**Kick-off: desktop laser engraver**

Hobbyists, schools and small shops want to burn pictures into wood, card and leather, and to cut thin sheet, on an ordinary bench. We will build 10,000 machines a year. It is a middle-priced product, so cost matters, but not ahead of clean lines.

**Work**
- Craft sheet is sold 305 mm (12 inches) square. A whole sheet must lie on the bed and be reachable everywhere.
- Boxes and other objects up to 280 mm tall are engraved on top. The machine sets its own focus height.
- The bed carries 4 kg placed anywhere, without tipping the machine.
- At least 1.4 W of blue laser light.
- The head sweeps at 100 mm/s. Lost motion at a reversal is at most 0.1 mm in the plane of the sheet.

**Use**
- Everything, including the power unit and all movement, stays within a bench area of 800 x 800 mm.
- Total mass is under 20 kg.
- Rooms of 10 to 35 °C, with soot, smoke and wood dust that must stay out of the drives.
- If the power fails, the head must not sink onto the work.
- If the controller falls silent, the laser must go dark. A light-tight enclosure is a separate project.

**Connections**
- 230 V mains through a standard IEC 60320 C14 inlet.
- Jobs arrive by USB, or are chosen on a touchscreen on the machine.

**Growth and service**
- Kits for 3D printing and light carving will follow. Each axis must therefore push with at least 30 N, and at least three powered connections must be free for accessories.
- An owner must be able to exchange any axis drive with hexagon keys, without opening it. Keep the number of different spare drives small.

Processes and suppliers are open.

The designer's answer:

**What the brief asks of the structure**

- *Bed:* 4 kg is about 40 N, and the worst place is a corner.
- *Tool:* 30 N on any axis, with the beam at the top.
- *Collision:* the head is driven down on the work until the lift stalls.
- *Power cut:* the beam hangs on motors without current.

**1. The bed moves and the columns stand still**

The bed runs to and fro (Y), two fixed columns lift a beam (Z), and the head runs along the beam (X).

- A gantry travelling over a fixed bed needs less bench depth. But it would drag both columns, the beam and three motors along at every line step; one motor with its screw weighs 0.43 kg.
- A single column with an arm saves a drive. 30 N at 350 mm is 10.5 N m; on rollers 50 mm apart that is 210 N, or 105 N on each of two rollers. Two columns avoid this.

The price is depth. The 370 mm bed sweeps from 390 mm in front of the base's middle to 332 mm behind it.

**2. One closed drive, used five times**

Two modules carry the bed, two are columns and one is the beam. The housing is an aluminium extrusion, 50 x 51 mm and 470 mm long, with a 42.8 mm cavity for a 42 mm motor. Caps bring it to 498 mm.

- The motor's shaft is the lead screw, so there is no coupling.
- Two hardened 4 mm rods lie in grooves of the housing, under lips that are rolled down. Bought profile rails would mean 50,000 a year.
- Four grooved rollers guide each carriage. Two are fixed; two sit on 0.4 mm eccentrics that take out the play.
- Between stops X and Y travel 470 - 30 - 88 = 352 mm. The columns' stop sits 20 mm further in, which keeps the hood 2 mm off the bed.

Roller load with 40 N on a bed corner: 40 x 185 / 50 / 4 = 37 N from pitching, if the platform shares it between both modules, 40 x 162 / 160 / 4 = 10 N from rolling and 5 N direct, so 52 N.

**3. Two screw leads: fast in the plane, safe in the lift**

X and Y use a 20 mm lead. 100 mm/s then needs 5 turns a second; an 8 mm lead would need 12.5. The push is 2π x 0.4 N m / 0.020 m = 126 N, or about 80 N at 65% efficiency. A spring of 13 N presses a second nut against the other flanks, so reversals lose nothing below that force.

The columns use 8 mm. The beam weighs about 3 kg by estimate, so 15 N hangs on each screw: 15 x 8 / 2π = 19 N mm before friction, against 48 at a 20 mm lead. Friction should leave about 10 N mm for the motor's detent. While engraving, weight keeps these nuts on one flank, so they are plain. A carving tool that pushes up with 30 N would just balance the beam, so that kit must allow for play in height.

The lift motors run at 0.35 A, 0.28 N m together. They stall at 2π x 0.28 / 0.008 x 0.65 = 140 N. With the beam's weight I take 180 N as the collision load.

**4. Keeping soot out of a moving slot**

Bellows would stack up at both ends and lengthen every module. Instead a stainless strip, 16 x 0.1 mm, lies over the 12 mm slot. Inside the slider an acetal saddle lifts it 3.8 mm over a short bridge of the carriage, and felt at each end presses it back. The bridge carries the slider's whole load, so it is the part to watch.

All housings are drilled alike, which would leave 20 holes open to soot in the backs: nine in the left column, five in the right one and six in the beam. M4 x 4 set screws close them. A spare column comes with nine; on the right, the owner takes out the four that sit where the controller is screwed on.

**5. Squareness comes from milled seats**

A bolted frame of bars would have to be squared by hand 10,000 times. The base is one ribbed die casting in A380, 480 x 506 mm, with a 3.5 mm top wall. The seats of both column holders are milled in one set-up, and each holder is pushed against the front wall of its seat. The Y modules lie in seats left as cast, 1 mm wider than the housings, so they must be set square to these walls before they are screwed down.

30 N rearwards at the top beam position gives 30 x 0.47 = 14 N m, nearly all of it on one column when the head is at the end of its travel. That is about 215 N on each front M4 screw of a holder. The collision is about as bad: 70 N upwards on each column, 190 mm in front of the holder's rear edge, is 13 N m, or about 210 N a screw.

**6. A bed with room under the work**

A cast platform, 8 mm deep with a 3 mm web, joins the two Y sliders. Both faces are milled. Four finned panels make a bed of 323.6 x 370 mm. A beam that cuts through spreads in the 5 mm deep gaps. Six spare threads take the beds of later kits.

**7. Head, control and power**

- The laser diode is clamped in a finned aluminium sink with a 40 mm fan. Its focus lies some 20 mm under a turned hood.
- The head's board is to feed the diode only while the controller's arming line and the head's own processor agree.
- The controller sits behind the right column. It has eight sockets of one size: head, X, Y, Z and four spare. Splitters on the base serve the paired drives.
- The supply is 30 mm high and the base has 10.5 mm under its top wall, so mains stays in a separate earthed case. The 24 V plug fits no other socket.

**8. Processes at this volume**

| Family | Process | What it asks |
|---|---|---|
| Base, platform, holders, caps, head, controller and screen shells | die cast A380 | even walls, draft, milling only on the column holders' seats and soles and the platform's faces |
| Housings, panels, carriages, sink, screen holder, power case | extruded 6063-T6, sawn, machined | one section along the length |
| Strips, clamps, plates, power chassis | stamped | webs wider than the sheet |
| Bearing holders, saddles, splitter shells, plugs, feet | moulded | draft, even walls |
| Lens hood | turned | one chucking |
| Sliders, guide rods | cut from bar | plain outlines |

Bought: motors with screws, nuts, rollers, bearings, switches, diode, camera, fans, display, supply, connectors and cables.

**9. Order of assembly**

1. Lay the rods in the housing and roll the lips down. Fit rollers, nut and saddle to the carriage and run it in.
2. Set the eccentrics through the key hole in the back. Lock them with the carriage run out of the far end.
3. Fit the stop screw. In columns and beam, close the open holes, the key hole too, with set screws. Then fit motor, board and caps. Tighten each cap with the carriage run up to it, so that the nut centres the screw.
4. Lay on the strip, screw the slider over it, pull the strip taut and clamp it.
5. Fit feet and splitters to the base. Join the platform to both Y modules, set these square to the column holders' seats and screw them down from below.
6. Fit columns, screen holder, beam, head and controller. Level paired sliders before tightening.
7. Fit plugs, bed panels, screen and power unit.

**10. Check against the brief**

| Target | Verdict |
|---|---|
| 305 mm square sheet | Met: bed 323.6 x 370 mm; the beam covers its full width and 352 mm of its depth |
| 280 mm objects | Met: 314 mm with a 20 mm focus |
| Own focus height | To be tested: the lift sets the height, but there is no height sensor, so the surface must be found by camera, or by a stall if the work is over 2 mm thick, as the hood goes no lower |
| 4 kg anywhere | Tipping met: 40 N x 0.151 m = 6 N m, against about 27 N m from the frame's weight. Strength to be tested; I estimate 80 MPa in the carriage bridge at 50 N |
| 1.4 W of light | Diode rated 1.6 W, but it gives less when hot: output to be measured in a 35 °C room |
| 100 mm/s; 0.1 mm lost motion | To be tested |
| 30 N push | Met by sum at low speed: X 80 N, Y 160 N, Z about 110 N upwards, all from holding torque; what is left at carving speed must be read from the motor's torque curve |
| 800 x 800 mm bench | Met: 683 wide, 722 deep with the bed's travel |
| Under 20 kg | 15.9 kg by estimate; to be weighed |
| 10 to 35 °C | To be tested: driver chip about 116 °C at 35 °C, limit 125 |
| Soot kept out | To be tested: strip and felt cover the slot, and what passes the felt must be measured. Of the 3 x 15 = 45 holes in the backs of columns and beam none is open: 23 hold screws of the machine, 2 lie under the column holders and 20 have set screws |
| Head stays up without power | To be tested |
| Laser dark if control fails | To be tested |
| C14 inlet; USB and touchscreen | Inlet and touchscreen met; for USB the controller case has its opening, but the board's socket isn't in the model yet and must be added |
| Three free connections | Met: four |
| Drive exchange | Met: M4 socket screws and a plug; three kinds of drive, as the columns differ in screw, nut and stop, and the beam in its cable's plug |
| Middle price | Not costed |

Trade-offs and open points:
- The lift moves only 8 mm a turn.
- The closed modules run hot. How hot X and Y get to the touch must be measured in a 35 °C room before release; if they could burn a hand, their motor current must come down, which costs push (X has 50 N to spare at low speed).
- The front 15 mm and the rear 3 mm of the bed are out of the beam's reach.
- Not accepted, but open: a stalled head pressing on the bed's edge may leave a set of about 0.1 mm. By my estimate the carriage bridge then sees 80 x 180 / 50 = 288 MPa, and 6063-T6 yields at about 170 to 215. The bridge must become stronger or the lift current lower before release, all the more if a stall is to find the focus.
- Bed panels and power case are sawn, and square edges could cut whoever lays a sheet on the bed or carries the power unit. All edges of their ends are broken by 0.4 mm, one more operation on five parts.
- Sharp inside corners would weaken the moulded bearing holder and splitter shell, so their walls and bosses rise from 0.5 mm radii. Only the bearing holder's two pockets keep sharp corners at floor and ribs, because bearing and switch must sit flat and tight there.

design.py (build123d, millimetres) builds the pieces and their assembly, and ends with product, the parts list, where each made piece names the folder of its shop programs. Part 1 of 3:

FILE: design.py
"""Modular gantry laser engraver: five like linear modules on a cast base, with head, controller, touchscreen and power module."""

from math import cos, radians, sin

from build123d import *


# Linear module. Its own axes: x across, y toward the slider, z along from the motor end of the housing.
HOUSING_L, HALF, BACK = 470, 25, 26
ROOM = 21.4  # half the cavity, which takes a NEMA 17 motor
RECESS_W, RECESS_Y, LAND_W, SLOT_W = 31, 23, 25, 12
PORTS = [(x, y) for x in (-21, 21) for y in (-21, 21)]
MOUNT_X, FRAME_ROWS, CONTROLLER_ROWS = 12, (6, 68, 402, 464), (111, 331)  # M4 holes in the back
STOP, LIFT_STOP = 56, 76  # stop screws; that of a column keeps the hood off the bed
HOUSING_HOLES = [(x, s) for x in (-MOUNT_X, MOUNT_X) for s in FRAME_ROWS + CONTROLLER_ROWS] + [(0, STOP), (0, LIFT_STOP)]
THREAD, CAP_THREAD = 8, 11  # depths of blind threads
M3_CLEAR, M4_CLEAR, SUNK_D = 3.4, 4.5, 6.72  # ISO 273 holes; ISO 10642 M3 head
ROD_D, ROD_X, ROD_Y, ROD_L = 4, 22, 6, 427  # caught between motor and far cap
LIP, LIP_REACH, LIP_ROOT, LIP_GAP = 1, 0.7, 0.6, 1.3  # two lips are rolled down on each rod, past its middle
CAP_L, CAP_WALL, CAP_NOTCH, GROMMET_Z = 14, 3, 3, -5
MODULE_CABLE = 3.6  # seven cores and their sheath
CAP_HOLE = 3.8  # a cap floats on its screws, which are tightened with the carriage run up to it: so the nut centres motor and bearing
STRIP_W, STRIP_T, STRIP_Y = 16, 0.1, 24  # the strip lies on the lips of the slot
HUMP_R, HUMP_ANGLE, HUMP_FLANK = 27, 21.5, 0.2  # inside the slider it flexes over the saddle
HUMP_L = 2 * (2 * HUMP_R * sin(radians(HUMP_ANGLE)) + HUMP_FLANK * cos(radians(HUMP_ANGLE)))
HUMP_H = 2 * HUMP_R * (1 - cos(radians(HUMP_ANGLE))) + HUMP_FLANK * sin(radians(HUMP_ANGLE))
CLAMP_W, CLAMP_L, CLAMP_T, CLAMP_X, CLAMP_Z = 20, 11, 1, 4.5, -6.5
CLAMP_HOLES, CLAMP_THREAD, STRIP_PITCH = [(-CLAMP_X, CLAMP_Z), (CLAMP_X, CLAMP_Z)], 3.1, HOUSING_L - 2 * CLAMP_Z
STRIP_HOLE = 3.2  # wide enough for the strip to be pulled taut under its clamps
MOTOR_Z, MOTOR_L, MOTOR_GAP, MOTOR_THREAD = 2, 40, 3, 4.5
MOTOR_HOLES = [(x, y) for x in (-15.5, 15.5) for y in (-15.5, 15.5)]  # NEMA 17
HOLDER_HOLES = [(x, y) for x in (-12.5, 12.5) for y in (-12.5, 12.5)]
BEARING_Z, CRUSH = -9, 0.15  # bearing and switch sit between ribs that they crush by this much
SWITCH_Y, SWITCH_Z, SWITCH_W, SWITCH_T, SWITCH_H = 14.5, -8, 13.3, 5.3, 7
SWITCH_PRESS, SWITCH_TRAVEL = 1.5, 2.1  # pressed at the hard stop, and in all; it trips at 0.8
LEAD, LIFT_LEAD, SCREW_PITCH = 20, 8, 2  # Tr8x20; Tr8x8 in the columns, where the motors' detent holds the beam and a hand can move it
NUT_L, NUT_FLANGE, NUT_BORE, NUT_HOLES = 15, 3.5, 12.6, [(0, -8), (0, 8)]
NUT_PILOT, NUT_SPRING, NUT_SPRING_FREE = 2, 15, 30  # on X and Y a spring presses a second nut against the other flanks
CAR_L, CAR_UNDER, CAR_DECK, CAR_TOP, EAR_H = 60, 10.5, 6.5, 29, 4.6
NECK_Y, BRIDGE_Y, BRIDGE_L, EAR_GAP, BRIDGE_R = 22.5, 26.4, 22, 18, 3  # only a short bridge passes under the strip, from the neck to the ears
BRIDGE_FLAT = 15  # beyond this flat both ends of the bridge fall with the strip
SADDLE_L, SADDLE_PEG, WIPER_L, WIPER_T = 12, 3, 4, 6
ROLLER_R, WHEELBASE, STUD_L, STUD_HOLE = 7.5, 50, 9.5, 4.02
ECCENTRIC, PRELOAD = 0.4, 0.02  # the rollers at -x are fixed; a stud at +x is turned under a snug nut until its roller presses, and locked outside the open far end
ROLLERS = [(x * (ROD_X - ROLLER_R), z * WHEELBASE / 2) for x in (-1, 1) for z in (-1, 1)]
KEY_HOLE = (ROD_X - ROLLER_R, 380)  # in the back, for the hexagon key that turns the eccentric studs; tapped M4 like the others, so that a screw can close it
SLIDER_W, SLIDER_L, SLIDER_T = 74, 44, 5.5
SLIDER_Z, SLIDER_TOP = (CAR_L - SLIDER_L) / 2, CAR_TOP + SLIDER_T  # flush with the far end of the carriage
EARS = [(x, SLIDER_Z + z) for x in (-12, 12) for z in (-14, 14)]
WING_Z = 12
WING_HOLES = [(x, WING_Z + z) for x in (-31, 31) for z in (-MOUNT_X, MOUNT_X)]
PCB = 1.6
DRIVER_Z = MOTOR_Z + MOTOR_L + MOTOR_GAP

# Base, bed and gantry
BASE_W, BASE_D, FOOT_H, BASE_TOP, WALL, SEAT, RIB = 480, 506, 10, 24, 3.5, 3, 3.2
DRAFT = 2  # on the shallow seats, pads and windows of base and platform
BAY_W, BAY_D, CORNER, ARCH = 106, 7, 31, 2  # between its corners the rim is arched
RAIL_X, COLUMN_X, COLUMN_Y = 80, 198, 99
RAIL_Z, COLUMN_Z, COLUMN_BACK = BASE_TOP - SEAT + BACK, BASE_TOP + CAP_L, COLUMN_Y + BACK
BEAM_Y = COLUMN_Y - SLIDER_TOP - BACK
STROKE, BEAM_Z = 295, 372  # where the carriages of X and Y and the beam stand
BED_Y, HEAD_X, LIFT_STROKE = HOUSING_L / 2 - STROKE, HOUSING_L / 2 - STROKE, BEAM_Z - COLUMN_Z - WING_Z
FEET = [(x, y) for x in (-226, 226) for y in (-239, 239)]
BRACKET_W, BRACKET_H, BRACKET_D, BRACKET_FOOT = 41, 98, 42, 6.5
POCKET_W, POCKET_D, POCKET_R = 62, 45, 10  # a holder's seat, cast with draft and milled square; its front wall squares the gantry to the Y modules
BRACKET_HOLES = [(x, y) for x in (-11.5, 11.5) for y in (14, 32)]
PLATFORM_W, PLATFORM_D, PLATFORM_T, WEB = 316, 360, 8, 3
PANEL_PITCH, PANEL_W, PANEL_L, PANEL_H, PANEL_FLOOR, FINS, FIN, SPOT_D = 81, 80.6, 370, 7.5, 2.5, 16, 1.4, 10
OUTER_HOLES = [(-PANEL_PITCH / 2, y) for y in (-160, 160)] + [(-4.5, y) for y in (-52, 52)]
INNER_HOLES = OUTER_HOLES + [(PANEL_PITCH / 2, 0)]
BED_HOLES = [(0, 0)] + sorted({(side * (PANEL_PITCH + way * (x + PANEL_PITCH / 2)), y) for side in (-1, 1) for way in (-1, 1) for x, y in OUTER_HOLES})
SPARE_HOLES = [(x, y) for x in (-152, 0, 152) for y in (-174, 174)]  # for the printing and carving beds
SLIDER_HOLES = [(side * RAIL_X + x, 0 - z) for side in (-1, 1) for x, z in WING_HOLES]
PLATFORM_HOLES = BED_HOLES + SPARE_HOLES + SLIDER_HOLES

# Head, from the middle of its slider's face
HEAD_W, HEAD_H, HEAD_D, HEAD_R, HEAD_WALL, PLATE_T, CHIN_Y, CHIN_ANGLE = 88, 80, 50, 2.5, 2.5, 4, -20, 25
VENTS, VENT_L, VENT_H = [(-26, -9.5 + 6.2 * i) for i in range(6)], 30, 2.6
CASE_BOSSES = [(24, 35), (-39, -35), (39, -35)]
HEAD_SLIDER_HOLES = [(-z, x) for x, z in WING_HOLES]
LENS, HOOD_D, HOOD_L = (20, -27), 15, 39
HOOD_BORE, HOOD_THREAD, HOOD_STUB, HOOD_RELIEF = 9, 14, 7, (12.5, 2)  # M14 x 1
SINK_L, SINK_H, SINK_HOLES = 28, 40, [(27, -16), (27, 16)]
FAN_Y, FAN_T, FAN_HOLE = -25, 10, 16  # 40 mm fan
SINK_FAN_HOLES = [(FAN_Y + FAN_HOLE, z) for z in (-FAN_HOLE, FAN_HOLE)]
CAMERA, CAMERA_D = (-25, -22.5), 11
CAMERA_HOLES = [(CAMERA[0] + x, CAMERA[1]) for x in (-7, 7)]
HEAD_BOARD = [(-40.5, -12), (-9, -12), (-9, 22), (17, 22), (17, 35), (-40.5, 35)]
HEAD_BOARD_GAP, HEAD_BOARD_HOLES, HEAD_PORT_X = 7, [(-14, 22), (-35.5, -7)], -32

# Molex Micro-Fit 43045 sockets, placed by the middle of their mouth, and 43025 plugs; the 24 V inlet is an XT60PW, which takes no other plug
SOCKET_H, SOCKET_L, SOCKET_BACK, NOSE_L, NOSE_H = 7.4, 9.9, 3.7, 7, 5.4
PLUG_H, PLUG_L, CATCH, CATCH_Z, LATCH_T, BARB = 8.3, 7, 1.4, -3, 0.9, 0.6
PORT_H, PORT_UP = 12.2, 1.4  # a port passes the plug with its latch lifted
PEG_BACK, PEG_SIDES = SOCKET_BACK + 4.6, (-2.35, 2.35)
XT_W, XT_H, XT_L, XT_WALL, XT_ROW, XT_PITCH, XT_PIN = 15.5, 8.2, 16, 0.9, 16.35, 7.2, 2.7

# Controller, behind the right column: x across, y up, z toward the column
BOX_W, BOX_L, BOX_H, BOX_R, BOX_WALL, LID_T, BOX_BOARD_Z, BOX_THREAD = 48, 240, 24, 4, 2.5, 2, -17.5, 5.5  # depth
BOX_Z = COLUMN_Z + sum(CONTROLLER_ROWS) / 2
BOX_HOLES = [(x, COLUMN_Z + s - BOX_Z) for x in (-MOUNT_X, MOUNT_X) for s in CONTROLLER_ROWS]
*BOX_PORTS, POWER_PORT, SCREEN_PORT = [91 - 21.5 * i for i in range(9)] + [-99]
USB_Y = -22  # on the left side
BOX_BOARD_HOLES = [(-4, -90), (-1, -30), (-1, 30), (-1, 86)]
LID_HOLES = [(0, y) for _, y in BOX_HOLES[:2]]  # two sunk screws shut the controller before it goes on the column

# Splitters for the paired modules
SPLITTER_YS, SPLITTER_W, SPLITTER_D, SPLITTER_H, SPLITTER_WALL, SPLITTER_BOARD_Z = (92, 180), 92, 38, 21, 2, 5
SPLITTER_HOLES, SPLITTER_THREAD = [(x, y) for x in (-38, 38) for y in (-10, 10)], 11
SPLITTER_PORTS, SPLITTER_BOARD_HOLES = (-21.5, 0, 21.5), [(-11, -8), (11, -8)]

# Touchscreen
SCREEN_AT, LEAN, SCREEN_W, SCREEN_L, SCREEN_T = (207, -243, 38), 30, 71, 132, 9
STAND_W, STAND_FOOT, STAND_BACK, STAND_HOLES = 46, 6.5, 5, [(-12, 36), (12, 36)]
NOTCH_W, NOTCH_D, NOTCH_R, NOTCH_Z = 20, 5, 4, 7  # parts the holder's lip into two lugs
MAGNET_SPOTS, PEG_SPOTS = [(0, 14), (0, 46)], [(-16, 61), (16, 61)]  # two pegs locate the screen on its holder
CORD_UP, BLISTER_W, BLISTER_H = 90, 28, 6  # the cord turns in a blister behind the display

# Power module
POWER_AT, POWER_W, POWER_L, POWER_H, POWER_WALL = (356, -87, 3), 156, 255, 48, 2
SHEET, CHASSIS_W, CHASSIS_L, CHASSIS_TOP = 1.2, 151.4, 254, 45.4
GRILLE, GRILLE_PITCH, GRILLE_W, GRILLE_H, GRILLE_Z = 41, 3.55, 2, 34.5, 25.25
SUPPLY_Y, REAR_Z, INLET_X, POWER_FAN_X, INLET_CUT, GLAND = -15, 24.5, 31, -29, (48, 28), (-62, 20.5)
SUPPLY_HOLES = [(x, SUPPLY_Y + y) for x in (-25, 25) for y in (-75, 75)]
POWER_FAN_HOLES = [(POWER_FAN_X + k * FAN_HOLE, REAR_Z + k * FAN_HOLE) for k in (-1, 1)]
INLET_HOLES = [(INLET_X + x, REAR_Z) for x in (-33.5, 33.5)]
EARTH, CASE_EARTH, CLINCH_HOLE, WASHER_T = (-66, 39.5), (0, 112), 5.4, 0.5  # earth points of chassis and case

# Places of the screws in the base
RAIL_HOLES = [(side * RAIL_X + x, HOUSING_L / 2 - s) for side in (-1, 1) for x in (-MOUNT_X, MOUNT_X) for s in FRAME_ROWS]
COLUMN_HOLES = [(side * COLUMN_X + x, COLUMN_BACK + y) for side in (-1, 1) for x, y in BRACKET_HOLES]
SCREEN_HOLES = [(SCREEN_AT[0] + x, SCREEN_AT[1] + y) for x, y in STAND_HOLES]
POCKETS = [(side * COLUMN_X, COLUMN_BACK + POCKET_D / 2) for side in (-1, 1)]
SPLITTER_TAPS = [(x, at + y) for at in SPLITTER_YS for x, y in SPLITTER_HOLES]
CABLE_HOLES, CABLE_HOLE_D = [(0, y + 52) for y in SPLITTER_YS] + [(-190, 216), (190, 216)], 25  # each passes a plug
PLUG_HOLE, PLUG_HOLE_Y = (20, 16, 3), HOUSING_L / 2 - GROMMET_Z  # for the plug and sleeve of a Y module

UP, DOWN, FRONT, REAR, LEFT, RIGHT = (0, 0, 1), (0, 0, -1), (0, -1, 0), (0, 1, 0), (-1, 0, 0), (1, 0, 0)
ABOVE, BELOW = (Align.CENTER, Align.CENTER, Align.MIN), (Align.CENTER, Align.CENTER, Align.MAX)
CUT = Mode.SUBTRACT


def facing(way, level, points):
    """Places on a face that looks along `way` and lies at `level` on that axis; the points give the other two coordinates."""
    axis = [abs(v) for v in way].index(1)
    return [Plane((*p[:axis], level, *p[axis:]), z_dir=way).location for p in points]


def holes(places, d, depth):
    with Locations(*places):
        Cylinder(d / 2, depth, align=BELOW, mode=CUT)


def cored(places, d, depth):
    """Holes that a drafted pin leaves, d across at their far end."""
    with Locations(*places):
        Cone(d / 2, d / 2 + 0.02 * depth, depth, align=BELOW, mode=CUT)


def hollow(outline, depth, taper):
    """A drafted pocket below a sketch, with a rounded floor."""
    with BuildPart() as pocket:
        extrude(outline, depth, dir=DOWN, taper=taper)
        fillet(pocket.edges().group_by(Axis.Z)[0], 0.6)
    return pocket.part


def countersinks(places):
    with Locations(*places):
        Cone(M3_CLEAR / 2, SUNK_D / 2, (SUNK_D - M3_CLEAR) / 2, align=BELOW, mode=CUT)


def bosses(places, d, height):
    """Drafted bosses that end at the places, d across there."""
    with Locations(*places):
        Cone(d / 2 + 0.03 * height, d / 2, height, align=BELOW)


def ribs(lines, level, height):
    """Drafted ribs that hang from a level: (x, y, angle, length) each."""
    for x, y, angle, length in lines:
        with BuildSketch(Plane.XY.offset(level)) as root, Locations((x, y)):
            Rectangle(length, RIB, angle)
        extrude(root.sketch, -height, taper=3.5)


def break_ends(profile):
    """Takes the sharp edges off both sawn ends of a profile that lies along y."""
    ends = profile.edges().group_by(Axis.Y)
    chamfer(ends[0] + ends[-1], 0.4)


def octagon(width, corner):
    with BuildSketch() as shape:
        Rectangle(width, width)
        chamfer(shape.vertices(), corner)
    return shape.sketch


# ---------------------------------------------------------------- linear module

def module_outline():
    with BuildSketch() as outline:
        with Locations((0, (HALF - BACK) / 2)):
            RectangleRounded(2 * HALF, HALF + BACK, 2.5)
        with GridLocations(2 * HALF, 30, 2, 2):
            Rectangle(2, 2.5, mode=CUT)
        with Locations((0, HALF)), GridLocations((RECESS_W + LAND_W) / 2, 0, 2, 1):
            Rectangle((RECESS_W - LAND_W) / 2, 2 * (HALF - RECESS_Y), mode=CUT)
    return outline.sketch


def housing_section(rolled=True):
    """The lips for the rods are extruded straight, and rolled down with the rods in place."""
    with BuildSketch() as seat:
        with Locations((ROD_X, ROD_Y)):
            if rolled:
                Circle(ROD_D / 2 + LIP)
            else:
                Rectangle(2 * ROD_D, ROD_D + 2 * LIP)
        with Locations((ROD_X - LIP_REACH, ROD_Y)):
            Rectangle(LIP_REACH + LIP_ROOT, 2 * ROD_D, align=(Align.MIN, Align.CENTER), mode=Mode.INTERSECT)
    with BuildSketch() as section:
        add(module_outline())
        add(octagon(2 * ROOM, 4.5), mode=CUT)
        with Locations((0, STRIP_Y)):
            Rectangle(RECESS_W, 5, align=(Align.CENTER, Align.MIN), mode=CUT)
            Rectangle(SLOT_W, 10, mode=CUT)
        with Locations((0, ROD_Y)):
            Rectangle(2 * (ROD_X + LIP_ROOT), ROD_D + 2 * (LIP + LIP_GAP), mode=CUT)
        add([seat.sketch, seat.sketch.mirror(Plane.YZ)])
        with Locations((0, ROD_Y)):
            if rolled:
                with GridLocations(2 * ROD_X, 0, 2, 1):
                    Circle(ROD_D / 2, mode=CUT)
            else:
                SlotCenterToCenter(2 * ROD_X, ROD_D, mode=CUT)
        with Locations(*PORTS):
            Circle(1.25, mode=CUT)
        with PolarLocations(Vector(PORTS[0]).length - 2, 4, 45):
            Rectangle(4, 1.6, mode=CUT)
    return section.sketch


def make_housing(rolled=True):
    with BuildPart() as housing:
        extrude(housing_section(rolled), HOUSING_L, dir=UP)
        holes(facing(DOWN, 0, PORTS) + facing(UP, HOUSING_L, PORTS), 3, CAP_THREAD)
        holes(facing(FRONT, -BACK, HOUSING_HOLES + [KEY_HOLE]), 4, BACK - ROOM)
    return housing.part


def make_guide_rod():
    with BuildPart() as rod:
        Cylinder(ROD_D / 2, ROD_L, align=ABOVE)
    return rod.part


def cap_body(tapped):
    """What both end caps share; z = 0 is the face on the housing."""
    with BuildPart() as cap:
        with BuildSketch():
            add(module_outline())
            with Locations((0, HALF)):
                Rectangle(LAND_W, 3)
        extrude(amount=-CAP_L, taper=1.3)
        add(hollow(octagon(2 * ROOM, 8.5), CAP_L - CAP_WALL, 2.5), mode=CUT)
        with Locations((0, STRIP_Y + 2, 0)):
            Box(CLAMP_W + 1, 4, CAP_L, align=BELOW, mode=CUT)
        with BuildSketch(Plane.XY.offset(-CAP_L)):
            with GridLocations(2 * HALF + 4, 2 * HALF + 4, 2, 2):
                RectangleRounded(18.6, 18.6, 3.3)
        extrude(amount=CAP_NOTCH, taper=3, mode=CUT)
        cored(facing(UP, 0, PORTS), CAP_HOLE, CAP_L - CAP_NOTCH)
        if tapped:
            holes(facing(REAR, STRIP_Y, CLAMP_HOLES), 2, CLAMP_THREAD + 1)
    return cap.part


def make_motor_cap(tapped=True):
    with BuildPart() as cap:
        add(cap_body(tapped))
        with BuildSketch(Plane.XY.offset(CAP_WALL - CAP_L)):
            with PolarLocations(Vector(MOTOR_HOLES[0]).length - 0.25, 4, 45):
                RectangleRounded(7.5, 8, 1.5)
        extrude(amount=CAP_L - CAP_WALL, taper=2.5)
        bosses(facing(UP, MOTOR_Z, MOTOR_HOLES), 6, MOTOR_Z)
        cored(facing(UP, MOTOR_Z, MOTOR_HOLES), 3.3, MOTOR_Z + CAP_L)
        countersinks(facing(DOWN, -CAP_L, MOTOR_HOLES))
        with BuildSketch(Plane.XZ.offset(BACK)):  # notch for the cable's grommet
            with Locations((0, GROMMET_Z)):
                Circle(3)
                Trapezoid(6.4, -GROMMET_Z, 88, rotation=180, align=(Align.CENTER, Align.MAX))
        extrude(amount=-6, mode=CUT)
    return cap.part


def make_far_cap(tapped=True):
    with BuildPart() as cap:
        add(cap_body(tapped))
        with Locations(*facing(DOWN, -CAP_L, HOLDER_HOLES)):
            CounterBoreHole(1.2, 2.3, CAP_WALL / 2, CAP_WALL)
    return cap.part

def make_bearing_holder():
    """Carries the 625 bearing and the limit switch in the far cap"""
    with BuildPart() as holder:
        with BuildSketch(Plane.XY.offset(CAP_WALL - CAP_L)):
            add(octagon(39, 7))
            Circle(6, mode=CUT)
        extrude(amount=BEARING_Z + CAP_L - CAP_WALL, taper=1)
        with BuildSketch(Plane.XY.offset(BEARING_Z)) as block:
            Circle(10.2)
            with Locations((0, SWITCH_Y - 4.3)):
                RectangleRounded(17, 17, 1.5)
            fillet(block.vertices().filter_by_position(Axis.Y, 5, 6), 1)
        extrude(amount=5, taper=1)
        bosses(facing(UP, -1.5, HOLDER_HOLES), 4.6, -1.5 - BEARING_Z)
        floor = holder.faces().filter_by_position(Axis.Z, BEARING_Z - 0.1, BEARING_Z + 0.1).sort_by(SortBy.AREA)[-1]
        fillet([edge for wire in floor.inner_wires() for edge in wire.edges()], 0.5)
        cored(facing(UP, BEARING_Z + 5, [(-5.8, 9.1), (5.8, 9.1)]), 2.5, 7)  # keeps the walls even between bearing and switch
        cored(facing(UP, -1.5, HOLDER_HOLES), 1.6, CAP_L - CAP_WALL - 1.5)
        with BuildSketch(Plane.XY.offset(BEARING_Z)):
            Circle(8.1)
            with PolarLocations(8.5 - CRUSH, 6):
                Circle(0.5, mode=CUT)
        extrude(amount=5, mode=CUT)
        with BuildSketch(Plane.XY.offset(SWITCH_Z)), Locations((0, SWITCH_Y)):
            RectangleRounded(SWITCH_W + 0.2, SWITCH_T + 0.2, 0.3)
            with GridLocations(8, SWITCH_T + 1 - 2 * CRUSH, 2, 2):
                Circle(0.5, mode=CUT)
            with GridLocations(SWITCH_W + 1 - 2 * CRUSH, 0, 2, 1):
                Circle(0.5, mode=CUT)
        extrude(amount=5, mode=CUT)
    return holder.part


def carriage_section():
    """A keel round the nut, a deck for the rollers, a neck through the slot and two ears beside the strip"""
    deck, neck, ear, gap = CAR_UNDER + CAR_DECK, SLOT_W / 2 - 0.6, RECESS_W / 2 - 0.5, EAR_GAP / 2
    half = [(0, -20), (4, -20), (4, -11), (8, -5), (8, 1), (7.2, 2.5), (7.2, CAR_UNDER), (18.5, CAR_UNDER), (18.5, deck), (neck, deck), (neck, CAR_TOP - EAR_H),
            (ear, CAR_TOP - EAR_H), (ear, CAR_TOP), (gap, CAR_TOP), (gap, BRIDGE_Y), (0, BRIDGE_Y)]
    with BuildSketch() as section:
        Polygon(*half, align=None)
        mirror(about=Plane.YZ)
        fillet(section.vertices(), 0.4)
        Circle(NUT_BORE / 2, mode=CUT)
        with Locations(*NUT_HOLES):
            Circle(1.25, mode=CUT)
        Rectangle(1.3, 2 * NUT_HOLES[1][1], mode=CUT)
    return section.sketch

def make_carriage():
    with BuildPart() as carriage:
        extrude(carriage_section(), CAR_L / 2, both=True)
        with BuildSketch(Plane.XZ.offset(-NECK_Y)):
            with Locations((0, SLIDER_Z)), GridLocations(0, BRIDGE_L + CAR_L, 1, 2):
                RectangleRounded(EAR_GAP, CAR_L, BRIDGE_R)
            with Locations((0, SLIDER_Z - SLIDER_L / 2)):
                Rectangle(2 * HALF, CAR_L, align=(Align.CENTER, Align.MAX))
        extrude(amount=NECK_Y - CAR_TOP, mode=CUT)
        for side in (-1, 1):
            with BuildSketch(Plane.XZ.offset(-BRIDGE_Y)) as slope, Locations((0, SLIDER_Z + side * (BRIDGE_FLAT + CAR_L) / 2)):
                RectangleRounded(EAR_GAP, CAR_L, BRIDGE_R)
            extrude(amount=BRIDGE_Y - CAR_TOP, mode=CUT)
            extrude(slope.sketch, BRIDGE_L - BRIDGE_FLAT, dir=(0, -sin(radians(HUMP_ANGLE)), side * cos(radians(HUMP_ANGLE))), mode=CUT)
        holes(facing(FRONT, CAR_UNDER, ROLLERS), STUD_HOLE, CAR_DECK)
        holes(facing(REAR, CAR_TOP, EARS), 3, EAR_H)
        holes(facing(REAR, BRIDGE_Y, [(0, SLIDER_Z)]), SADDLE_PEG, SADDLE_PEG + 1)
        holes(facing(DOWN, -CAR_L / 2, NUT_HOLES), 3, THREAD)
    return carriage.part


def make_saddle():
    """Lifts the strip over the carriage's bridge, on which z = 0 lies"""
    crown = HUMP_R - STRIP_T / 2
    with BuildPart() as saddle:
        with BuildSketch():
            RectangleRounded(EAR_GAP - 0.4, SADDLE_L, 1)
        extrude(amount=3, taper=1)
        with Locations((0, 0, STRIP_Y + HUMP_H - BRIDGE_Y - crown)):
            Cylinder(crown, EAR_GAP, rotation=(0, 90, 0), mode=Mode.INTERSECT)
        Cylinder(SADDLE_PEG / 2 + 0.05, SADDLE_PEG, align=BELOW)
        chamfer(saddle.edges().group_by(Axis.Z)[0], 0.4)
    return saddle.part


def make_wiper():
    """Felt under each end of the slider: it presses the strip back on its lips and wipes it"""
    with BuildPart() as wiper:
        Box(EAR_GAP - 0.4, WIPER_L, WIPER_T, align=ABOVE)
    return wiper.part


def make_slider():
    with BuildPart() as slider:
        with Locations((0, CAR_TOP + SLIDER_T / 2, SLIDER_Z)):
            Box(SLIDER_W, SLIDER_T, SLIDER_L)
        holes(facing(REAR, SLIDER_TOP, WING_HOLES), M4_CLEAR, SLIDER_T)
        holes(facing(REAR, SLIDER_TOP, EARS), M3_CLEAR, SLIDER_T)
        countersinks(facing(REAR, SLIDER_TOP, EARS))
    return slider.part


def make_cover_strip(stroke=STROKE):
    """A flat spring strip, as it lies with the carriage at `stroke`; the hump travels with the slider."""
    start, level = CLAMP_Z - CLAMP_L / 2, STRIP_Y + STRIP_T / 2
    with BuildPart() as strip:
        with BuildSketch(Plane((0, 0, 0), UP, LEFT)):
            with BuildLine():
                run = Line((start, level), (stroke + SLIDER_Z - HUMP_L / 2, level))
                for turn in (HUMP_ANGLE, -2 * HUMP_ANGLE):
                    arc = JernArc(run @ 1, run % 1, HUMP_R, turn)
                    run = Line(arc @ 1, arc @ 1 + (arc % 1) * HUMP_FLANK)
                arc = JernArc(run @ 1, run % 1, HUMP_R, HUMP_ANGLE)
                Line(arc @ 1, (HOUSING_L - start, level))
            trace(line_width=STRIP_T)
        extrude(amount=STRIP_W / 2, both=True)
        holes(facing(REAR, STRIP_Y + 1, [(x, z + end) for x, z in CLAMP_HOLES for end in (0, STRIP_PITCH)]), STRIP_HOLE, 2)
    return strip.part


def make_lift_strip():
    return make_cover_strip(LIFT_STROKE)


def make_strip_clamp():
    with BuildPart() as clamp:
        with BuildSketch():
            RectangleRounded(CLAMP_W, CLAMP_L, 1)
            with GridLocations(2 * CLAMP_X, 0, 2, 1):
                Circle(1.2, mode=CUT)
        extrude(amount=CLAMP_T)
    return clamp.part


def bare_board(outline, screws, pegs=()):
    with BuildPart() as board:
        extrude(outline, PCB, dir=UP)
        holes(facing(UP, PCB, screws), 3.2, PCB)
        if pegs:
            holes(facing(UP, PCB, pegs), 3, PCB)
    return board.part


def make_driver_board():
    return bare_board((octagon(41, 4) & Rectangle(38.6, 41)) - Circle(5), MOTOR_HOLES)


# ---------------------------------------------------------------- frame and bed

def base_outline(inset):
    with BuildSketch() as outline:
        RectangleRounded(BASE_W, BASE_D, 4.5)
        with Locations((0, -BASE_D / 2)):
            Trapezoid(BAY_W, BAY_D, 45, align=(Align.CENTER, Align.MIN), mode=CUT)
        if inset:
            offset(amount=-inset, kind=Kind.INTERSECTION)
    return Pos(0, 0, FOOT_H) * outline.sketch


def arches():
    """What is taken out of the rim's underside, and of the ribs' ends."""
    with BuildPart() as cuts:
        with BuildSketch(Plane.XY.offset(FOOT_H)):
            with GridLocations(0, BASE_D, 1, 2):
                Rectangle(BASE_W - 2 * CORNER, 36)
            with GridLocations(BASE_W, 0, 2, 1):
                Rectangle(24, BASE_D - 2 * CORNER)
        extrude(amount=ARCH, taper=30)
    return cuts.part


def make_base(stock=0):
    """With stock: as cast."""
    under, edge = BASE_TOP - WALL, BASE_W / 2 - 2
    seat_w, seat_l = 2 * HALF + 1, HOUSING_L + 2 * CAP_L + 1
    seat_rib = seat_w / 2 + 2
    star_x = (RAIL_X + seat_rib + edge) / 2
    with BuildPart() as base:
        extrude(base_outline(0), BASE_TOP - FOOT_H, dir=UP, taper=1.3)
        chamfer(base.edges().group_by(Axis.Z)[-1], 0.8)
        extrude(base_outline(RIB), under - FOOT_H, dir=UP, taper=3, mode=CUT)
        with Locations((-RAIL_X, 0, under), (RAIL_X, 0, under)):
            Box(2 * seat_rib, BASE_D - 4, SEAT, align=BELOW)
        with BuildSketch(Plane.XY.offset(under - SEAT)), Locations(*POCKETS):
            Rectangle(POCKET_W + 5, POCKET_D + 7)
        extrude(amount=SEAT, taper=-DRAFT)
        along = [(side * x, 0, 90, BASE_D - 4) for side in (-1, 1) for x in (RAIL_X - seat_rib, RAIL_X + seat_rib, star_x)]
        across = [(0, y, 0, 2 * edge) for y in (-198, -120, -60, 0, 60, 120, 198)]
        stars = [(side * star_x, y, turn, 176) for side in (-1, 1) for y in (-60, 60) for turn in (-42.6, 42.6)]
        ribs(along + across + stars, under, under - FOOT_H)
        bosses(facing(DOWN, FOOT_H, FEET + SPLITTER_TAPS), 8, under - FOOT_H)
        add(arches(), mode=CUT)
        with BuildSketch(Plane.XY.offset(BASE_TOP - SEAT)), GridLocations(2 * RAIL_X, 0, 2, 1):
            Rectangle(seat_w, seat_l)
        extrude(amount=SEAT, taper=-DRAFT, mode=CUT)
        with BuildSketch(Plane.XY.offset(BASE_TOP)), Locations(*POCKETS):
            RectangleRounded(POCKET_W - 2 * stock, POCKET_D - 2 * stock, POCKET_R)
        extrude(amount=stock - SEAT, taper=DRAFT if stock else 0, mode=CUT)
        with BuildSketch(Plane.XY.offset(under - SEAT)):
            with Locations(*CABLE_HOLES):
                Circle(CABLE_HOLE_D / 2)
            with Locations((-RAIL_X, PLUG_HOLE_Y), (RAIL_X, PLUG_HOLE_Y)):
                RectangleRounded(*PLUG_HOLE)
        extrude(amount=WALL + SEAT, taper=-3, mode=CUT)
        if not stock:
            holes(facing(UP, BASE_TOP, RAIL_HOLES + COLUMN_HOLES + SCREEN_HOLES), M4_CLEAR, WALL + SEAT)
            holes(facing(UP, BASE_TOP, SPLITTER_TAPS), 4, SPLITTER_THREAD)
            holes(facing(UP, BASE_TOP, SPLITTER_TAPS), 3.3, BASE_TOP - FOOT_H)
            holes(facing(DOWN, FOOT_H, FEET), 4, THREAD)
    return base.part


def make_foot():
    with BuildPart() as foot:
        with BuildSketch(Plane.XZ) as section:
            Polygon((2.25, FOOT_H), (2.25, FOOT_H - 3.5), (5, FOOT_H - 3.5), (5.3, 0), (9.5, 0), (11, FOOT_H), align=None)
            fillet(section.vertices().group_by(Axis.Y)[0], 1)
        revolve()
    return foot.part


def make_column_holder(stock=0):
    """An upright with two gusseted feet; the column's cable passes between them."""
    side = BRACKET_W / 2
    with BuildPart() as holder:
        with BuildSketch(Plane.XZ):
            Polygon((5.5, -2), (side, -2), (side, BRACKET_H - 3), (side - 4.5, BRACKET_H - 3), (side - 4.5, BRACKET_FOOT), (5.5, BRACKET_FOOT), align=None)
        extrude(amount=-BRACKET_D, taper=1.8)
        split(bisect_by=Plane((0, BRACKET_D, BRACKET_FOOT), z_dir=(0, -2, -1)))
        mirror(about=Plane.YZ)
        with BuildSketch(Plane.XZ):
            with Locations((0, BRACKET_H / 2 - 2)):
                RectangleRounded(BRACKET_W, BRACKET_H + 4, 1.5)
            SlotOverall(36, 11, rotation=90, mode=CUT)
        extrude(amount=-WALL, taper=1)
        split(bisect_by=Plane.XY.offset(-stock))
        holes(facing(REAR, WALL, [(x, SEAT + CAP_L + s) for x in (-MOUNT_X, MOUNT_X) for s in FRAME_ROWS[:2]]), M4_CLEAR, WALL)
        if not stock:
            holes(facing(DOWN, 0, BRACKET_HOLES), 4, BRACKET_FOOT)
    return holder.part


def make_platform(stock=0):
    """A flat lattice with ribs and bosses below it, milled on both faces; z = 0 lies on the sliders, and its middle over that of the rollers."""
    under = PLATFORM_T - WEB
    with BuildPart() as platform:
        with BuildSketch(Plane.XY.offset(under)):
            RectangleRounded(PLATFORM_W, PLATFORM_D, 6)
        extrude(amount=WEB + stock, taper=-DRAFT)
        with BuildSketch(Plane.XY.offset(under)):
            for x, w in ((-133.5, 21), (-80.5, 47), (0, 76), (80.5, 47), (133.5, 21)):  # windows
                for y, d in ((-106, 92), (-38, 14), (26, 36), (106, 92)):
                    with Locations((x, y)):
                        RectangleRounded(w, d, 5)
        extrude(amount=WEB + stock, taper=DRAFT, mode=CUT)
        ribs([(x, 0, 90, 260) for x in {x for x, _ in SLIDER_HOLES}] + [(0, y, 0, 306) for y in {y for _, y in SLIDER_HOLES} | {-52, 52}], under, under + stock)
        bosses(facing(DOWN, -stock, PLATFORM_HOLES), 8.5 - 0.06 * stock, under + stock)
        if not stock:
            holes(facing(DOWN, 0, PLATFORM_HOLES), 4, PLATFORM_T)
    return platform.part


def panel_section():
    pitch = (PANEL_W - FIN) / (FINS - 1)
    with BuildSketch() as section:
        Rectangle(PANEL_W, PANEL_H, align=(Align.CENTER, Align.MIN))
        with Locations((0, PANEL_FLOOR + PANEL_H / 2)), GridLocations(pitch, 0, FINS - 1, 1):
            RectangleRounded(pitch - FIN, PANEL_H, 0.8, mode=CUT)
    return section.sketch


def bed_panel(screws):
    with BuildPart() as panel:
        extrude(Plane.XZ * panel_section(), PANEL_L / 2, both=True)
        break_ends(panel)
        with Locations(*facing(UP, PANEL_H, screws)):
            CounterBoreHole(M4_CLEAR / 2, SPOT_D / 2, PANEL_H - PANEL_FLOOR, PANEL_H)
    return panel.part


def make_inner_panel():
    return bed_panel(INNER_HOLES)


def make_outer_panel():
    return bed_panel(OUTER_HOLES)


# ---------------------------------------------------------------- head

def head_form(inset):
    with BuildPart() as form:
        with BuildSketch(Plane.XZ.offset(PLATE_T)):
            RectangleRounded(HEAD_W - 2 * inset, HEAD_H - 2 * inset, HEAD_R)
        extrude(amount=HEAD_D - PLATE_T - inset, taper=1.2 if inset else 0.8)
        split(bisect_by=Plane((0, CHIN_Y, -HEAD_H / 2), z_dir=(0, sin(radians(CHIN_ANGLE)), cos(radians(CHIN_ANGLE)))).offset(inset))
        chamfer(form.edges().group_by(Axis.Y)[0], 1.2)
    return form.part


def make_head_case(tapped=True):
    with BuildPart() as case:
        add(head_form(0))
        add(head_form(HEAD_WALL), mode=CUT)
        bosses(facing(REAR, -PLATE_T, CASE_BOSSES), 6, HEAD_D)
        add(head_form(0), mode=Mode.INTERSECT)
        with BuildSketch(Plane.YZ):  # air enters on the left
            with Locations(*VENTS):
                RectangleRounded(VENT_L, VENT_H, 0.8)
        extrude(amount=HEAD_W, both=True, mode=CUT)
        with Locations((HEAD_PORT_X, -(PLATE_T + HEAD_BOARD_GAP + PCB + SOCKET_H / 2 + PORT_UP), HEAD_H / 2)):
            Box(port_width(8), PORT_H, 5, align=BELOW, mode=CUT)
        holes(facing(DOWN, -HEAD_H / 2, [LENS]), HOOD_D + 1, 12)
        holes(facing(DOWN, -HEAD_H / 2, [(CAMERA[0], -PLATE_T - CAMERA_D / 2)]), 7, 4)
        if tapped:
            holes(facing(REAR, -PLATE_T, CASE_BOSSES), 3, THREAD)
    return case.part


def make_head_plate():
    with BuildPart() as plate:
        with BuildSketch(Plane.XZ):
            RectangleRounded(HEAD_W, HEAD_H, HEAD_R)
        extrude(amount=PLATE_T)
        holes(facing(REAR, 0, HEAD_SLIDER_HOLES), 4, PLATE_T)
        holes(facing(REAR, 0, CASE_BOSSES + SINK_HOLES), M3_CLEAR, PLATE_T)
        countersinks(facing(REAR, 0, CASE_BOSSES))
        holes(facing(REAR, 0, HEAD_BOARD_HOLES), 3, PLATE_T)
        holes(facing(REAR, 0, CAMERA_HOLES), 2, PLATE_T)
    return plate.part


def sink_section():
    """A spine for the diode, two legs to the head plate, and fins along the air flow"""
    with BuildSketch() as section:
        with Locations((LENS[1], 0)):
            Rectangle(18, SINK_H)
        with Locations((LENS[1] - 9, 0)), GridLocations(0, 5.4, 1, 8):
            Rectangle(18, 2.2)
        with Locations((LENS[1] + 9, 0)), GridLocations(0, 5.4, 1, 3):
            Rectangle(22, 2.2)
        with Locations((-PLATE_T, -FAN_HOLE), (-PLATE_T, FAN_HOLE)):
            Rectangle(18, 8, align=(Align.MAX, Align.CENTER))
    return section.sketch


def make_heat_sink():
    with BuildPart() as sink:
        extrude(Plane.YZ.offset(LENS[0]) * sink_section(), SINK_L / 2, both=True)
        holes(facing(DOWN, -SINK_H / 2, [LENS]), 12.05, SINK_H)
        holes(facing(DOWN, -SINK_H / 2, [LENS]), HOOD_THREAD, HOOD_STUB + 1.5)
        holes(facing(RIGHT, LENS[0] + SINK_L / 2, [(LENS[1], 0)]), 3, SINK_L / 2)
        holes(facing(REAR, -PLATE_T, SINK_HOLES), 3, THREAD)
        holes(facing(LEFT, LENS[0] - SINK_L / 2, SINK_FAN_HOLES), 3, THREAD)
    return sink.part


def make_lens_hood():
    with BuildPart() as hood:
        Cylinder(HOOD_D / 2, HOOD_L, align=BELOW)
        Cylinder(HOOD_RELIEF[0] / 2, HOOD_STUB, align=ABOVE)
        with Locations((0, 0, HOOD_STUB)):
            Cylinder(HOOD_THREAD / 2, HOOD_STUB - HOOD_RELIEF[1], align=BELOW)
        chamfer(hood.edges().group_by(Axis.Z)[-1], 0.7)
        Hole(HOOD_BORE / 2)
    return hood.part


def make_head_board():
    outline = Polygon(*HEAD_BOARD, align=None)
    outline = fillet(outline.vertices().sort_by_distance(HEAD_BOARD[2])[0], 1)
    return bare_board(outline, HEAD_BOARD_HOLES, [(HEAD_PORT_X + x, HEAD_H / 2 - PEG_BACK) for x in PEG_SIDES])


# ---------------------------------------------------------------- controller, splitters, screen, power

def nose_width(pins):
    return 1.5 * pins + 1


def port_width(pins):
    return nose_width(pins) + 2


def controller_hollow():
    return hollow(Pos(0, 0, -LID_T) * RectangleRounded(BOX_W - 2 * BOX_WALL, BOX_L - 2 * BOX_WALL, BOX_R - BOX_WALL / 2), BOX_H - BOX_WALL, 2)

def make_controller_case(tapped=True):
    floor, inside = -LID_T - BOX_H + BOX_WALL, controller_hollow()
    with BuildPart() as case:
        with BuildSketch(Plane.XY.offset(-LID_T)):
            RectangleRounded(BOX_W, BOX_L, BOX_R)
        extrude(amount=-BOX_H, taper=1)
        fillet(case.edges().group_by(Axis.Z)[0], 1.5)
        add(inside, mode=CUT)
        bosses(facing(UP, -LID_T, BOX_HOLES), 8.5, BOX_H - BOX_WALL)
        bosses(facing(UP, -LID_T, LID_HOLES), 6, BOX_H - BOX_WALL)
        bosses(facing(UP, BOX_BOARD_Z, BOX_BOARD_HOLES), 6, BOX_BOARD_Z - floor)
        cored(facing(UP, -LID_T, BOX_HOLES), 4.4, BOX_H)
        for y, pins in [(y, 8) for y in BOX_PORTS] + [(SCREEN_PORT, 4)]:
            with Locations((BOX_W / 2, y, BOX_BOARD_Z + PCB + SOCKET_H / 2 + PORT_UP)):
                Box(8, port_width(pins), PORT_H, mode=CUT)
        with Locations((BOX_W / 2, POWER_PORT, BOX_BOARD_Z + PCB + XT_H / 2)):
            Box(8, XT_W + 1.5, XT_H + 1.5, mode=CUT)
        with Locations((-BOX_W / 2, USB_Y, BOX_BOARD_Z + PCB + 1.3)):  # passes a micro USB plug
            Box(8, 12, 8.5, mode=CUT)
        if tapped:
            holes(facing(UP, BOX_BOARD_Z, BOX_BOARD_HOLES), 3, BOX_THREAD)
            holes(facing(UP, -LID_T, LID_HOLES), 3, THREAD)
    return case.part


def make_controller_lid():
    with BuildPart() as lid:
        with BuildSketch():
            RectangleRounded(BOX_W, BOX_L, BOX_R)
            with Locations(*BOX_HOLES):
                Circle(M4_CLEAR / 2, mode=CUT)
        extrude(amount=-LID_T)
        holes(facing(UP, 0, LID_HOLES), M3_CLEAR, LID_T)
        countersinks(facing(UP, 0, LID_HOLES))
    return lid.part


def make_controller_board():
    pegs = [port + y for port in BOX_PORTS for y in PEG_SIDES] + [SCREEN_PORT]
    pins = [Pos(BOX_W / 2 - SOCKET_BACK - XT_ROW, POWER_PORT + side * XT_PITCH / 2) * Circle(XT_PIN / 2) for side in (-1, 1)]
    return bare_board(Rectangle(40, 210) - pins, BOX_BOARD_HOLES, [(BOX_W / 2 - PEG_BACK, y) for y in pegs])


def make_dust_plug():
    """It sticks in a port of the case, short of the socket; z = 0 is the socket's mouth."""
    with BuildPart() as plug:
        with BuildSketch(Plane.XY.offset(SOCKET_BACK)):
            RectangleRounded(19, 15, 3)
        extrude(amount=3.5, taper=3)
        fillet(plug.edges().group_by(Axis.Z)[-1], 1.5)
        with Locations((0, 0, SOCKET_BACK)):
            Box(port_width(8) + 0.4, PORT_H + 0.4, SOCKET_BACK - 0.4, align=BELOW)
            Box(port_width(8) - 3, PORT_H - 3, SOCKET_BACK, align=BELOW, mode=CUT)
    return plug.part

def splitter_notches():
    with BuildSketch(Plane.XZ.offset(-SPLITTER_D / 2)) as notches:
        with Locations(*[(x, 0) for x in SPLITTER_PORTS]):
            Trapezoid(port_width(8) + 1.5, SPLITTER_BOARD_Z + PCB + SOCKET_H / 2 + PORT_UP + PORT_H / 2, 87, align=(Align.CENTER, Align.MIN))
        fillet(notches.vertices().group_by(Axis.Y)[-1], 1)
    return extrude(notches.sketch, 3, both=True, mode=Mode.PRIVATE)


def make_splitter_shell():
    roof, board_top = SPLITTER_H - SPLITTER_WALL, SPLITTER_BOARD_Z + PCB
    with BuildPart() as shell:
        with BuildSketch() as outline:
            RectangleRounded(SPLITTER_W, SPLITTER_D, 4)
        extrude(amount=SPLITTER_H, taper=1)
        fillet(shell.edges().group_by(Axis.Z)[-1], 1.5)
        extrude(offset(outline.sketch, -SPLITTER_WALL, mode=Mode.PRIVATE), roof, dir=UP, taper=1, mode=CUT)
        bosses(facing(DOWN, 0, SPLITTER_HOLES), 7.4, roof)
        bosses(facing(DOWN, board_top, SPLITTER_BOARD_HOLES), 6, roof - board_top)
        fillet(shell.edges().filter_by_position(Axis.Z, roof - 0.1, roof + 0.1), 0.5)
        cored(facing(DOWN, 0, SPLITTER_HOLES), 4.3, SPLITTER_H)
        cored(facing(DOWN, board_top, SPLITTER_BOARD_HOLES), 2.1, roof - board_top)
        add(splitter_notches(), mode=CUT)
    return shell.part


def make_splitter_board():
    return bare_board(Rectangle(64, 29), SPLITTER_BOARD_HOLES, [(port + x, SPLITTER_D / 2 - PEG_BACK) for port in SPLITTER_PORTS for x in PEG_SIDES])


def make_screen_shell():
    """z = 0 is the face of the glass, y = 0 the lower edge."""
    with BuildPart() as shell:
        with BuildSketch() as outline:
            with Locations((0, SCREEN_L / 2)):
                RectangleRounded(SCREEN_W, SCREEN_L, 5)
        extrude(amount=-SCREEN_T, taper=1.6)
        fillet(shell.edges().group_by(Axis.Z)[0], 2)
        with BuildSketch(Plane.XY.offset(-SCREEN_T)) as blister, Locations((0, CORD_UP)):
            RectangleRounded(BLISTER_W, BLISTER_W, 7)
        extrude(amount=-BLISTER_H, taper=8)
        fillet(shell.edges().group_by(Axis.Z)[0], 2)
        with Locations(*facing(DOWN, -SCREEN_T, PEG_SPOTS)):
            Cone(2, 1.6, 3, align=ABOVE)
        extrude(offset(outline.sketch, -1.1, mode=Mode.PRIVATE), 1, dir=DOWN, mode=CUT)
        add(hollow(offset(outline.sketch, -2.5, mode=Mode.PRIVATE), SCREEN_T - 2, 3.5), mode=CUT)
        add(hollow(offset(blister.sketch, -1.8, mode=Mode.PRIVATE).translate((0, 0, 2)), BLISTER_H, 8), mode=CUT)
        holes(facing(DOWN, -SCREEN_T, MAGNET_SPOTS), 20.4, 0.6)
        holes(facing(DOWN, -SCREEN_T - BLISTER_H, [(0, CORD_UP)]), 6, 2)
    return shell.part


def stand_section():
    with BuildSketch() as section:
        with Locations(Pos(0, SCREEN_AT[2] - BASE_TOP) * Rot(0, 0, -LEAN)):
            Polygon((0, 0), (0, -3), (SCREEN_T + STAND_BACK, -3), (SCREEN_T + STAND_BACK, 70), (SCREEN_T, 70), (SCREEN_T, 0), align=None)
        with Locations((6, 0)):
            RectangleRounded(52, STAND_FOOT, 2.5, align=(Align.MIN, Align.MIN))
    return section.sketch


SCREEN = Pos(SCREEN_AT) * Rot(90 - LEAN, 0, 0)
STAND = Pos(SCREEN_AT[0], SCREEN_AT[1], BASE_TOP)
MAGNETS, PEGS = ([STAND.inverse() * SCREEN * Pos(x, y, -SCREEN_T) for x, y in spots] for spots in (MAGNET_SPOTS, PEG_SPOTS))


def make_screen_holder():
    with BuildPart() as stand:
        extrude(Plane.YZ * stand_section(), STAND_W / 2, both=True)
        holes(facing(DOWN, 0, STAND_HOLES), 4, STAND_FOOT)
        holes(MAGNETS, 12.1, STAND_BACK)
        holes(PEGS, 4.3, STAND_BACK)
        with BuildSketch(Plane.XY.offset(NOTCH_Z)), Locations((0, NOTCH_D)):
            RectangleRounded(NOTCH_W, NOTCH_W, NOTCH_R, align=(Align.CENTER, Align.MAX))
        extrude(amount=SCREEN_T, mode=CUT)
    return stand.part


def power_section():
    with BuildSketch() as section:
        with Locations((0, POWER_H / 2)):
            RectangleRounded(POWER_W, POWER_H, 2)
            RectangleRounded(POWER_W - 2 * POWER_WALL, POWER_H - 2 * POWER_WALL, 0.5, mode=CUT)
    return section.sketch


def make_power_case():
    with BuildPart() as case:
        extrude(Plane.XZ * power_section(), POWER_L / 2, both=True)
        break_ends(case)
        holes(facing(DOWN, 0, SUPPLY_HOLES + [CASE_EARTH]), M4_CLEAR, POWER_WALL)
    return case.part


GRILLE_XS = [(i - (GRILLE - 1) / 2) * GRILLE_PITCH for i in range(GRILLE)]
FAN_SLOT_XS = [POWER_FAN_X + i * GRILLE_PITCH for i in range(-3, 4)]
REAR_HOLES = POWER_FAN_HOLES + INLET_HOLES


def make_power_chassis():
    """A tray whose front end is the grille; its rear end takes fan, inlet and gland."""
    with BuildPart() as chassis:
        with BuildSketch(Plane.YZ) as section:
            for inset, mode in ((0, Mode.ADD), (SHEET, CUT)):
                with Locations((0, POWER_WALL + inset)):
                    RectangleRounded(CHASSIS_L - 2 * inset, 100, 2 * SHEET - inset, align=(Align.CENTER, Align.MIN), mode=mode)
        extrude(amount=CHASSIS_W / 2, both=True)
        split(bisect_by=Plane.XY.offset(CHASSIS_TOP), keep=Keep.BOTTOM)
        holes(facing(DOWN, POWER_WALL, SUPPLY_HOLES), M4_CLEAR, SHEET)
        holes(facing(DOWN, POWER_WALL, [CASE_EARTH]), CLINCH_HOLE, SHEET)
        with BuildSketch(Plane.XZ.offset(CHASSIS_L / 2)):
            with Locations(*[(x, GRILLE_Z) for x in GRILLE_XS]):
                SlotOverall(GRILLE_H, GRILLE_W, rotation=90)
        extrude(amount=-SHEET, mode=CUT)
        with BuildSketch(Plane.XZ.offset(-CHASSIS_L / 2)):
            with Locations(*[(x, GRILLE_Z) for x in FAN_SLOT_XS]):
                SlotOverall(GRILLE_H, GRILLE_W, rotation=90)
            with Locations(*REAR_HOLES):
                Circle(M3_CLEAR / 2)
            with Locations(EARTH):
                Circle(M4_CLEAR / 2)
            with Locations(GLAND):
                Circle(6.1)
            with Locations((INLET_X, REAR_Z)):
                RectangleRounded(*INLET_CUT, 1)
        extrude(amount=SHEET, mode=CUT)
    return chassis.part


# ---------------------------------------------------------------- bought parts

def make_screw(standard, d, length):
    """Socket screws, and pan heads (ISO7045, TAPPING), with the shank toward -z."""
    head, high = {"ISO4762": ({2: 3.8, 3: 5.5, 4: 7}.get(d), d), "ISO7380": (1.9 * d, 0.55 * d), "ISO7045": (2 * d, 0.8 * d),
                  "TAPPING": (1.9 * d, 0.83 * d), "ISO10642": (2.24 * d, 0), "ISO4026": (d, 0)}[standard]
    with BuildPart() as screw:
        Cylinder(d / 2, length, align=BELOW)
        if high:
            Cylinder(head / 2, high, align=ABOVE)
            chamfer(screw.edges().group_by(Axis.Z)[-1], 0.1 * d if standard == "ISO4762" else 0.4 * d)
        elif head > d:
            Cone(d / 2, head / 2, (head - d) / 2, align=BELOW)
        with BuildSketch(Plane.XY.offset(high)):
            RegularPolygon(0.3 * d, 6, major_radius=False)
        extrude(amount=-0.45 * d, mode=CUT)
    return screw.part


def make_nut(d, flats, high):
    with BuildPart() as nut:
        with BuildSketch():
            RegularPolygon(flats / 2, 6, major_radius=False)
        extrude(amount=high)
        Hole(d / 2)
    return nut.part


def turned(*steps, bore=0):
    """A round part from its steps: (diameter, from z, to z)."""
    with BuildPart() as part:
        for d, z0, z1 in steps:
            with Locations((0, 0, z0)):
                Cylinder(d / 2, z1 - z0, align=ABOVE)
        if bore:
            Hole(bore / 2)
    return part.part


def make_motor():
    with BuildPart() as motor:
        extrude(Pos(0, 0, MOTOR_Z) * octagon(42, 4.6), MOTOR_L, dir=UP)
        add(turned((22, MOTOR_Z, MOTOR_Z + MOTOR_L + 2)))
        holes(facing(UP, MOTOR_Z + MOTOR_L + 2, [(0, 0)]), 8.06, MOTOR_L - 2)
        holes(facing(DOWN, MOTOR_Z, MOTOR_HOLES) + facing(UP, MOTOR_Z + MOTOR_L, MOTOR_HOLES), 3, MOTOR_THREAD)
    return motor.part


def make_lead_screw():
    """Its shoulder stands 1 off the far bearing, whose outer ring can creep along the holder's ribs; the thread is drawn plain"""
    with BuildPart() as screw:
        add(turned((8, MOTOR_Z + 4, HOUSING_L - BEARING_Z - 6), (4.97, HOUSING_L, HOUSING_L - BEARING_Z + 1)))
        chamfer(screw.edges().group_by(Axis.Z)[-1], 0.8)
    return screw.part


def make_lead_nut(slotted=True):
    """Its flange has two flats, which clear the rollers."""
    with BuildPart() as nut:
        add(turned((22, -NUT_FLANGE, 0), (NUT_BORE - 0.1, 0, NUT_PILOT), (10.2, 0, NUT_L - NUT_FLANGE), bore=8))
        Box(NUT_BORE, 30, 30, mode=Mode.INTERSECT)
        holes(facing(UP, 0, NUT_HOLES), 3.5, NUT_FLANGE)
        if slotted:
            with Locations((0, 0, NUT_L - NUT_FLANGE)):
                Box(12, 3, 4, align=BELOW, mode=CUT)
    return nut.part


def make_backlash_nut():
    """Two dogs in the slots of the lead nut keep it from turning."""
    start, collar = NUT_L - NUT_FLANGE + 1, NUT_PILOT + NUT_SPRING
    with BuildPart() as nut:
        add(turned((10.2, start - 4, collar), (12.2, collar, collar + 3), bore=8))
        with Locations((0, 0, start)), GridLocations(0, 8.9, 1, 2):
            Box(12, 6, 4, align=BELOW, mode=CUT)
    return nut.part


def make_roller_stud(eccentric):
    """With the inner ring and the balls of its roller"""
    with BuildPart() as stud:
        Cylinder(2, STUD_L, align=BELOW)
        with Locations((eccentric, 0)):
            Cylinder(3.5, CAR_UNDER - ROD_Y + 3, align=ABOVE)
        with BuildSketch(Plane.XY.offset(CAR_UNDER - ROD_Y)):
            RegularPolygon(1.25, 6, major_radius=False)
        extrude(amount=3, mode=CUT)
    return stud.part


def make_roller():
    """The ring of a track roller, grooved for the rod; z = 0 is where its stud bears on the carriage."""
    middle = CAR_UNDER - ROD_Y
    with BuildPart() as roller:
        add(turned((13, middle - 3, middle + 3), bore=7.01))
        with Locations((0, 0, middle)):
            Torus(ROLLER_R + PRELOAD, ROD_D / 2, mode=CUT)
    return roller.part


def make_limit_switch():
    with BuildPart() as switch:
        with Locations((0, SWITCH_Y, SWITCH_Z)):
            Box(SWITCH_W, SWITCH_T, SWITCH_H, align=ABOVE)
        holes(facing(UP, SWITCH_Z + SWITCH_H, [(0, SWITCH_Y)]), 2.06, 3.6)
    return switch.part


def make_grommet():
    return turned((9, 0, 1.5), (6, -6.5, 8), (8, -7.5, -5.3), bore=MODULE_CABLE)
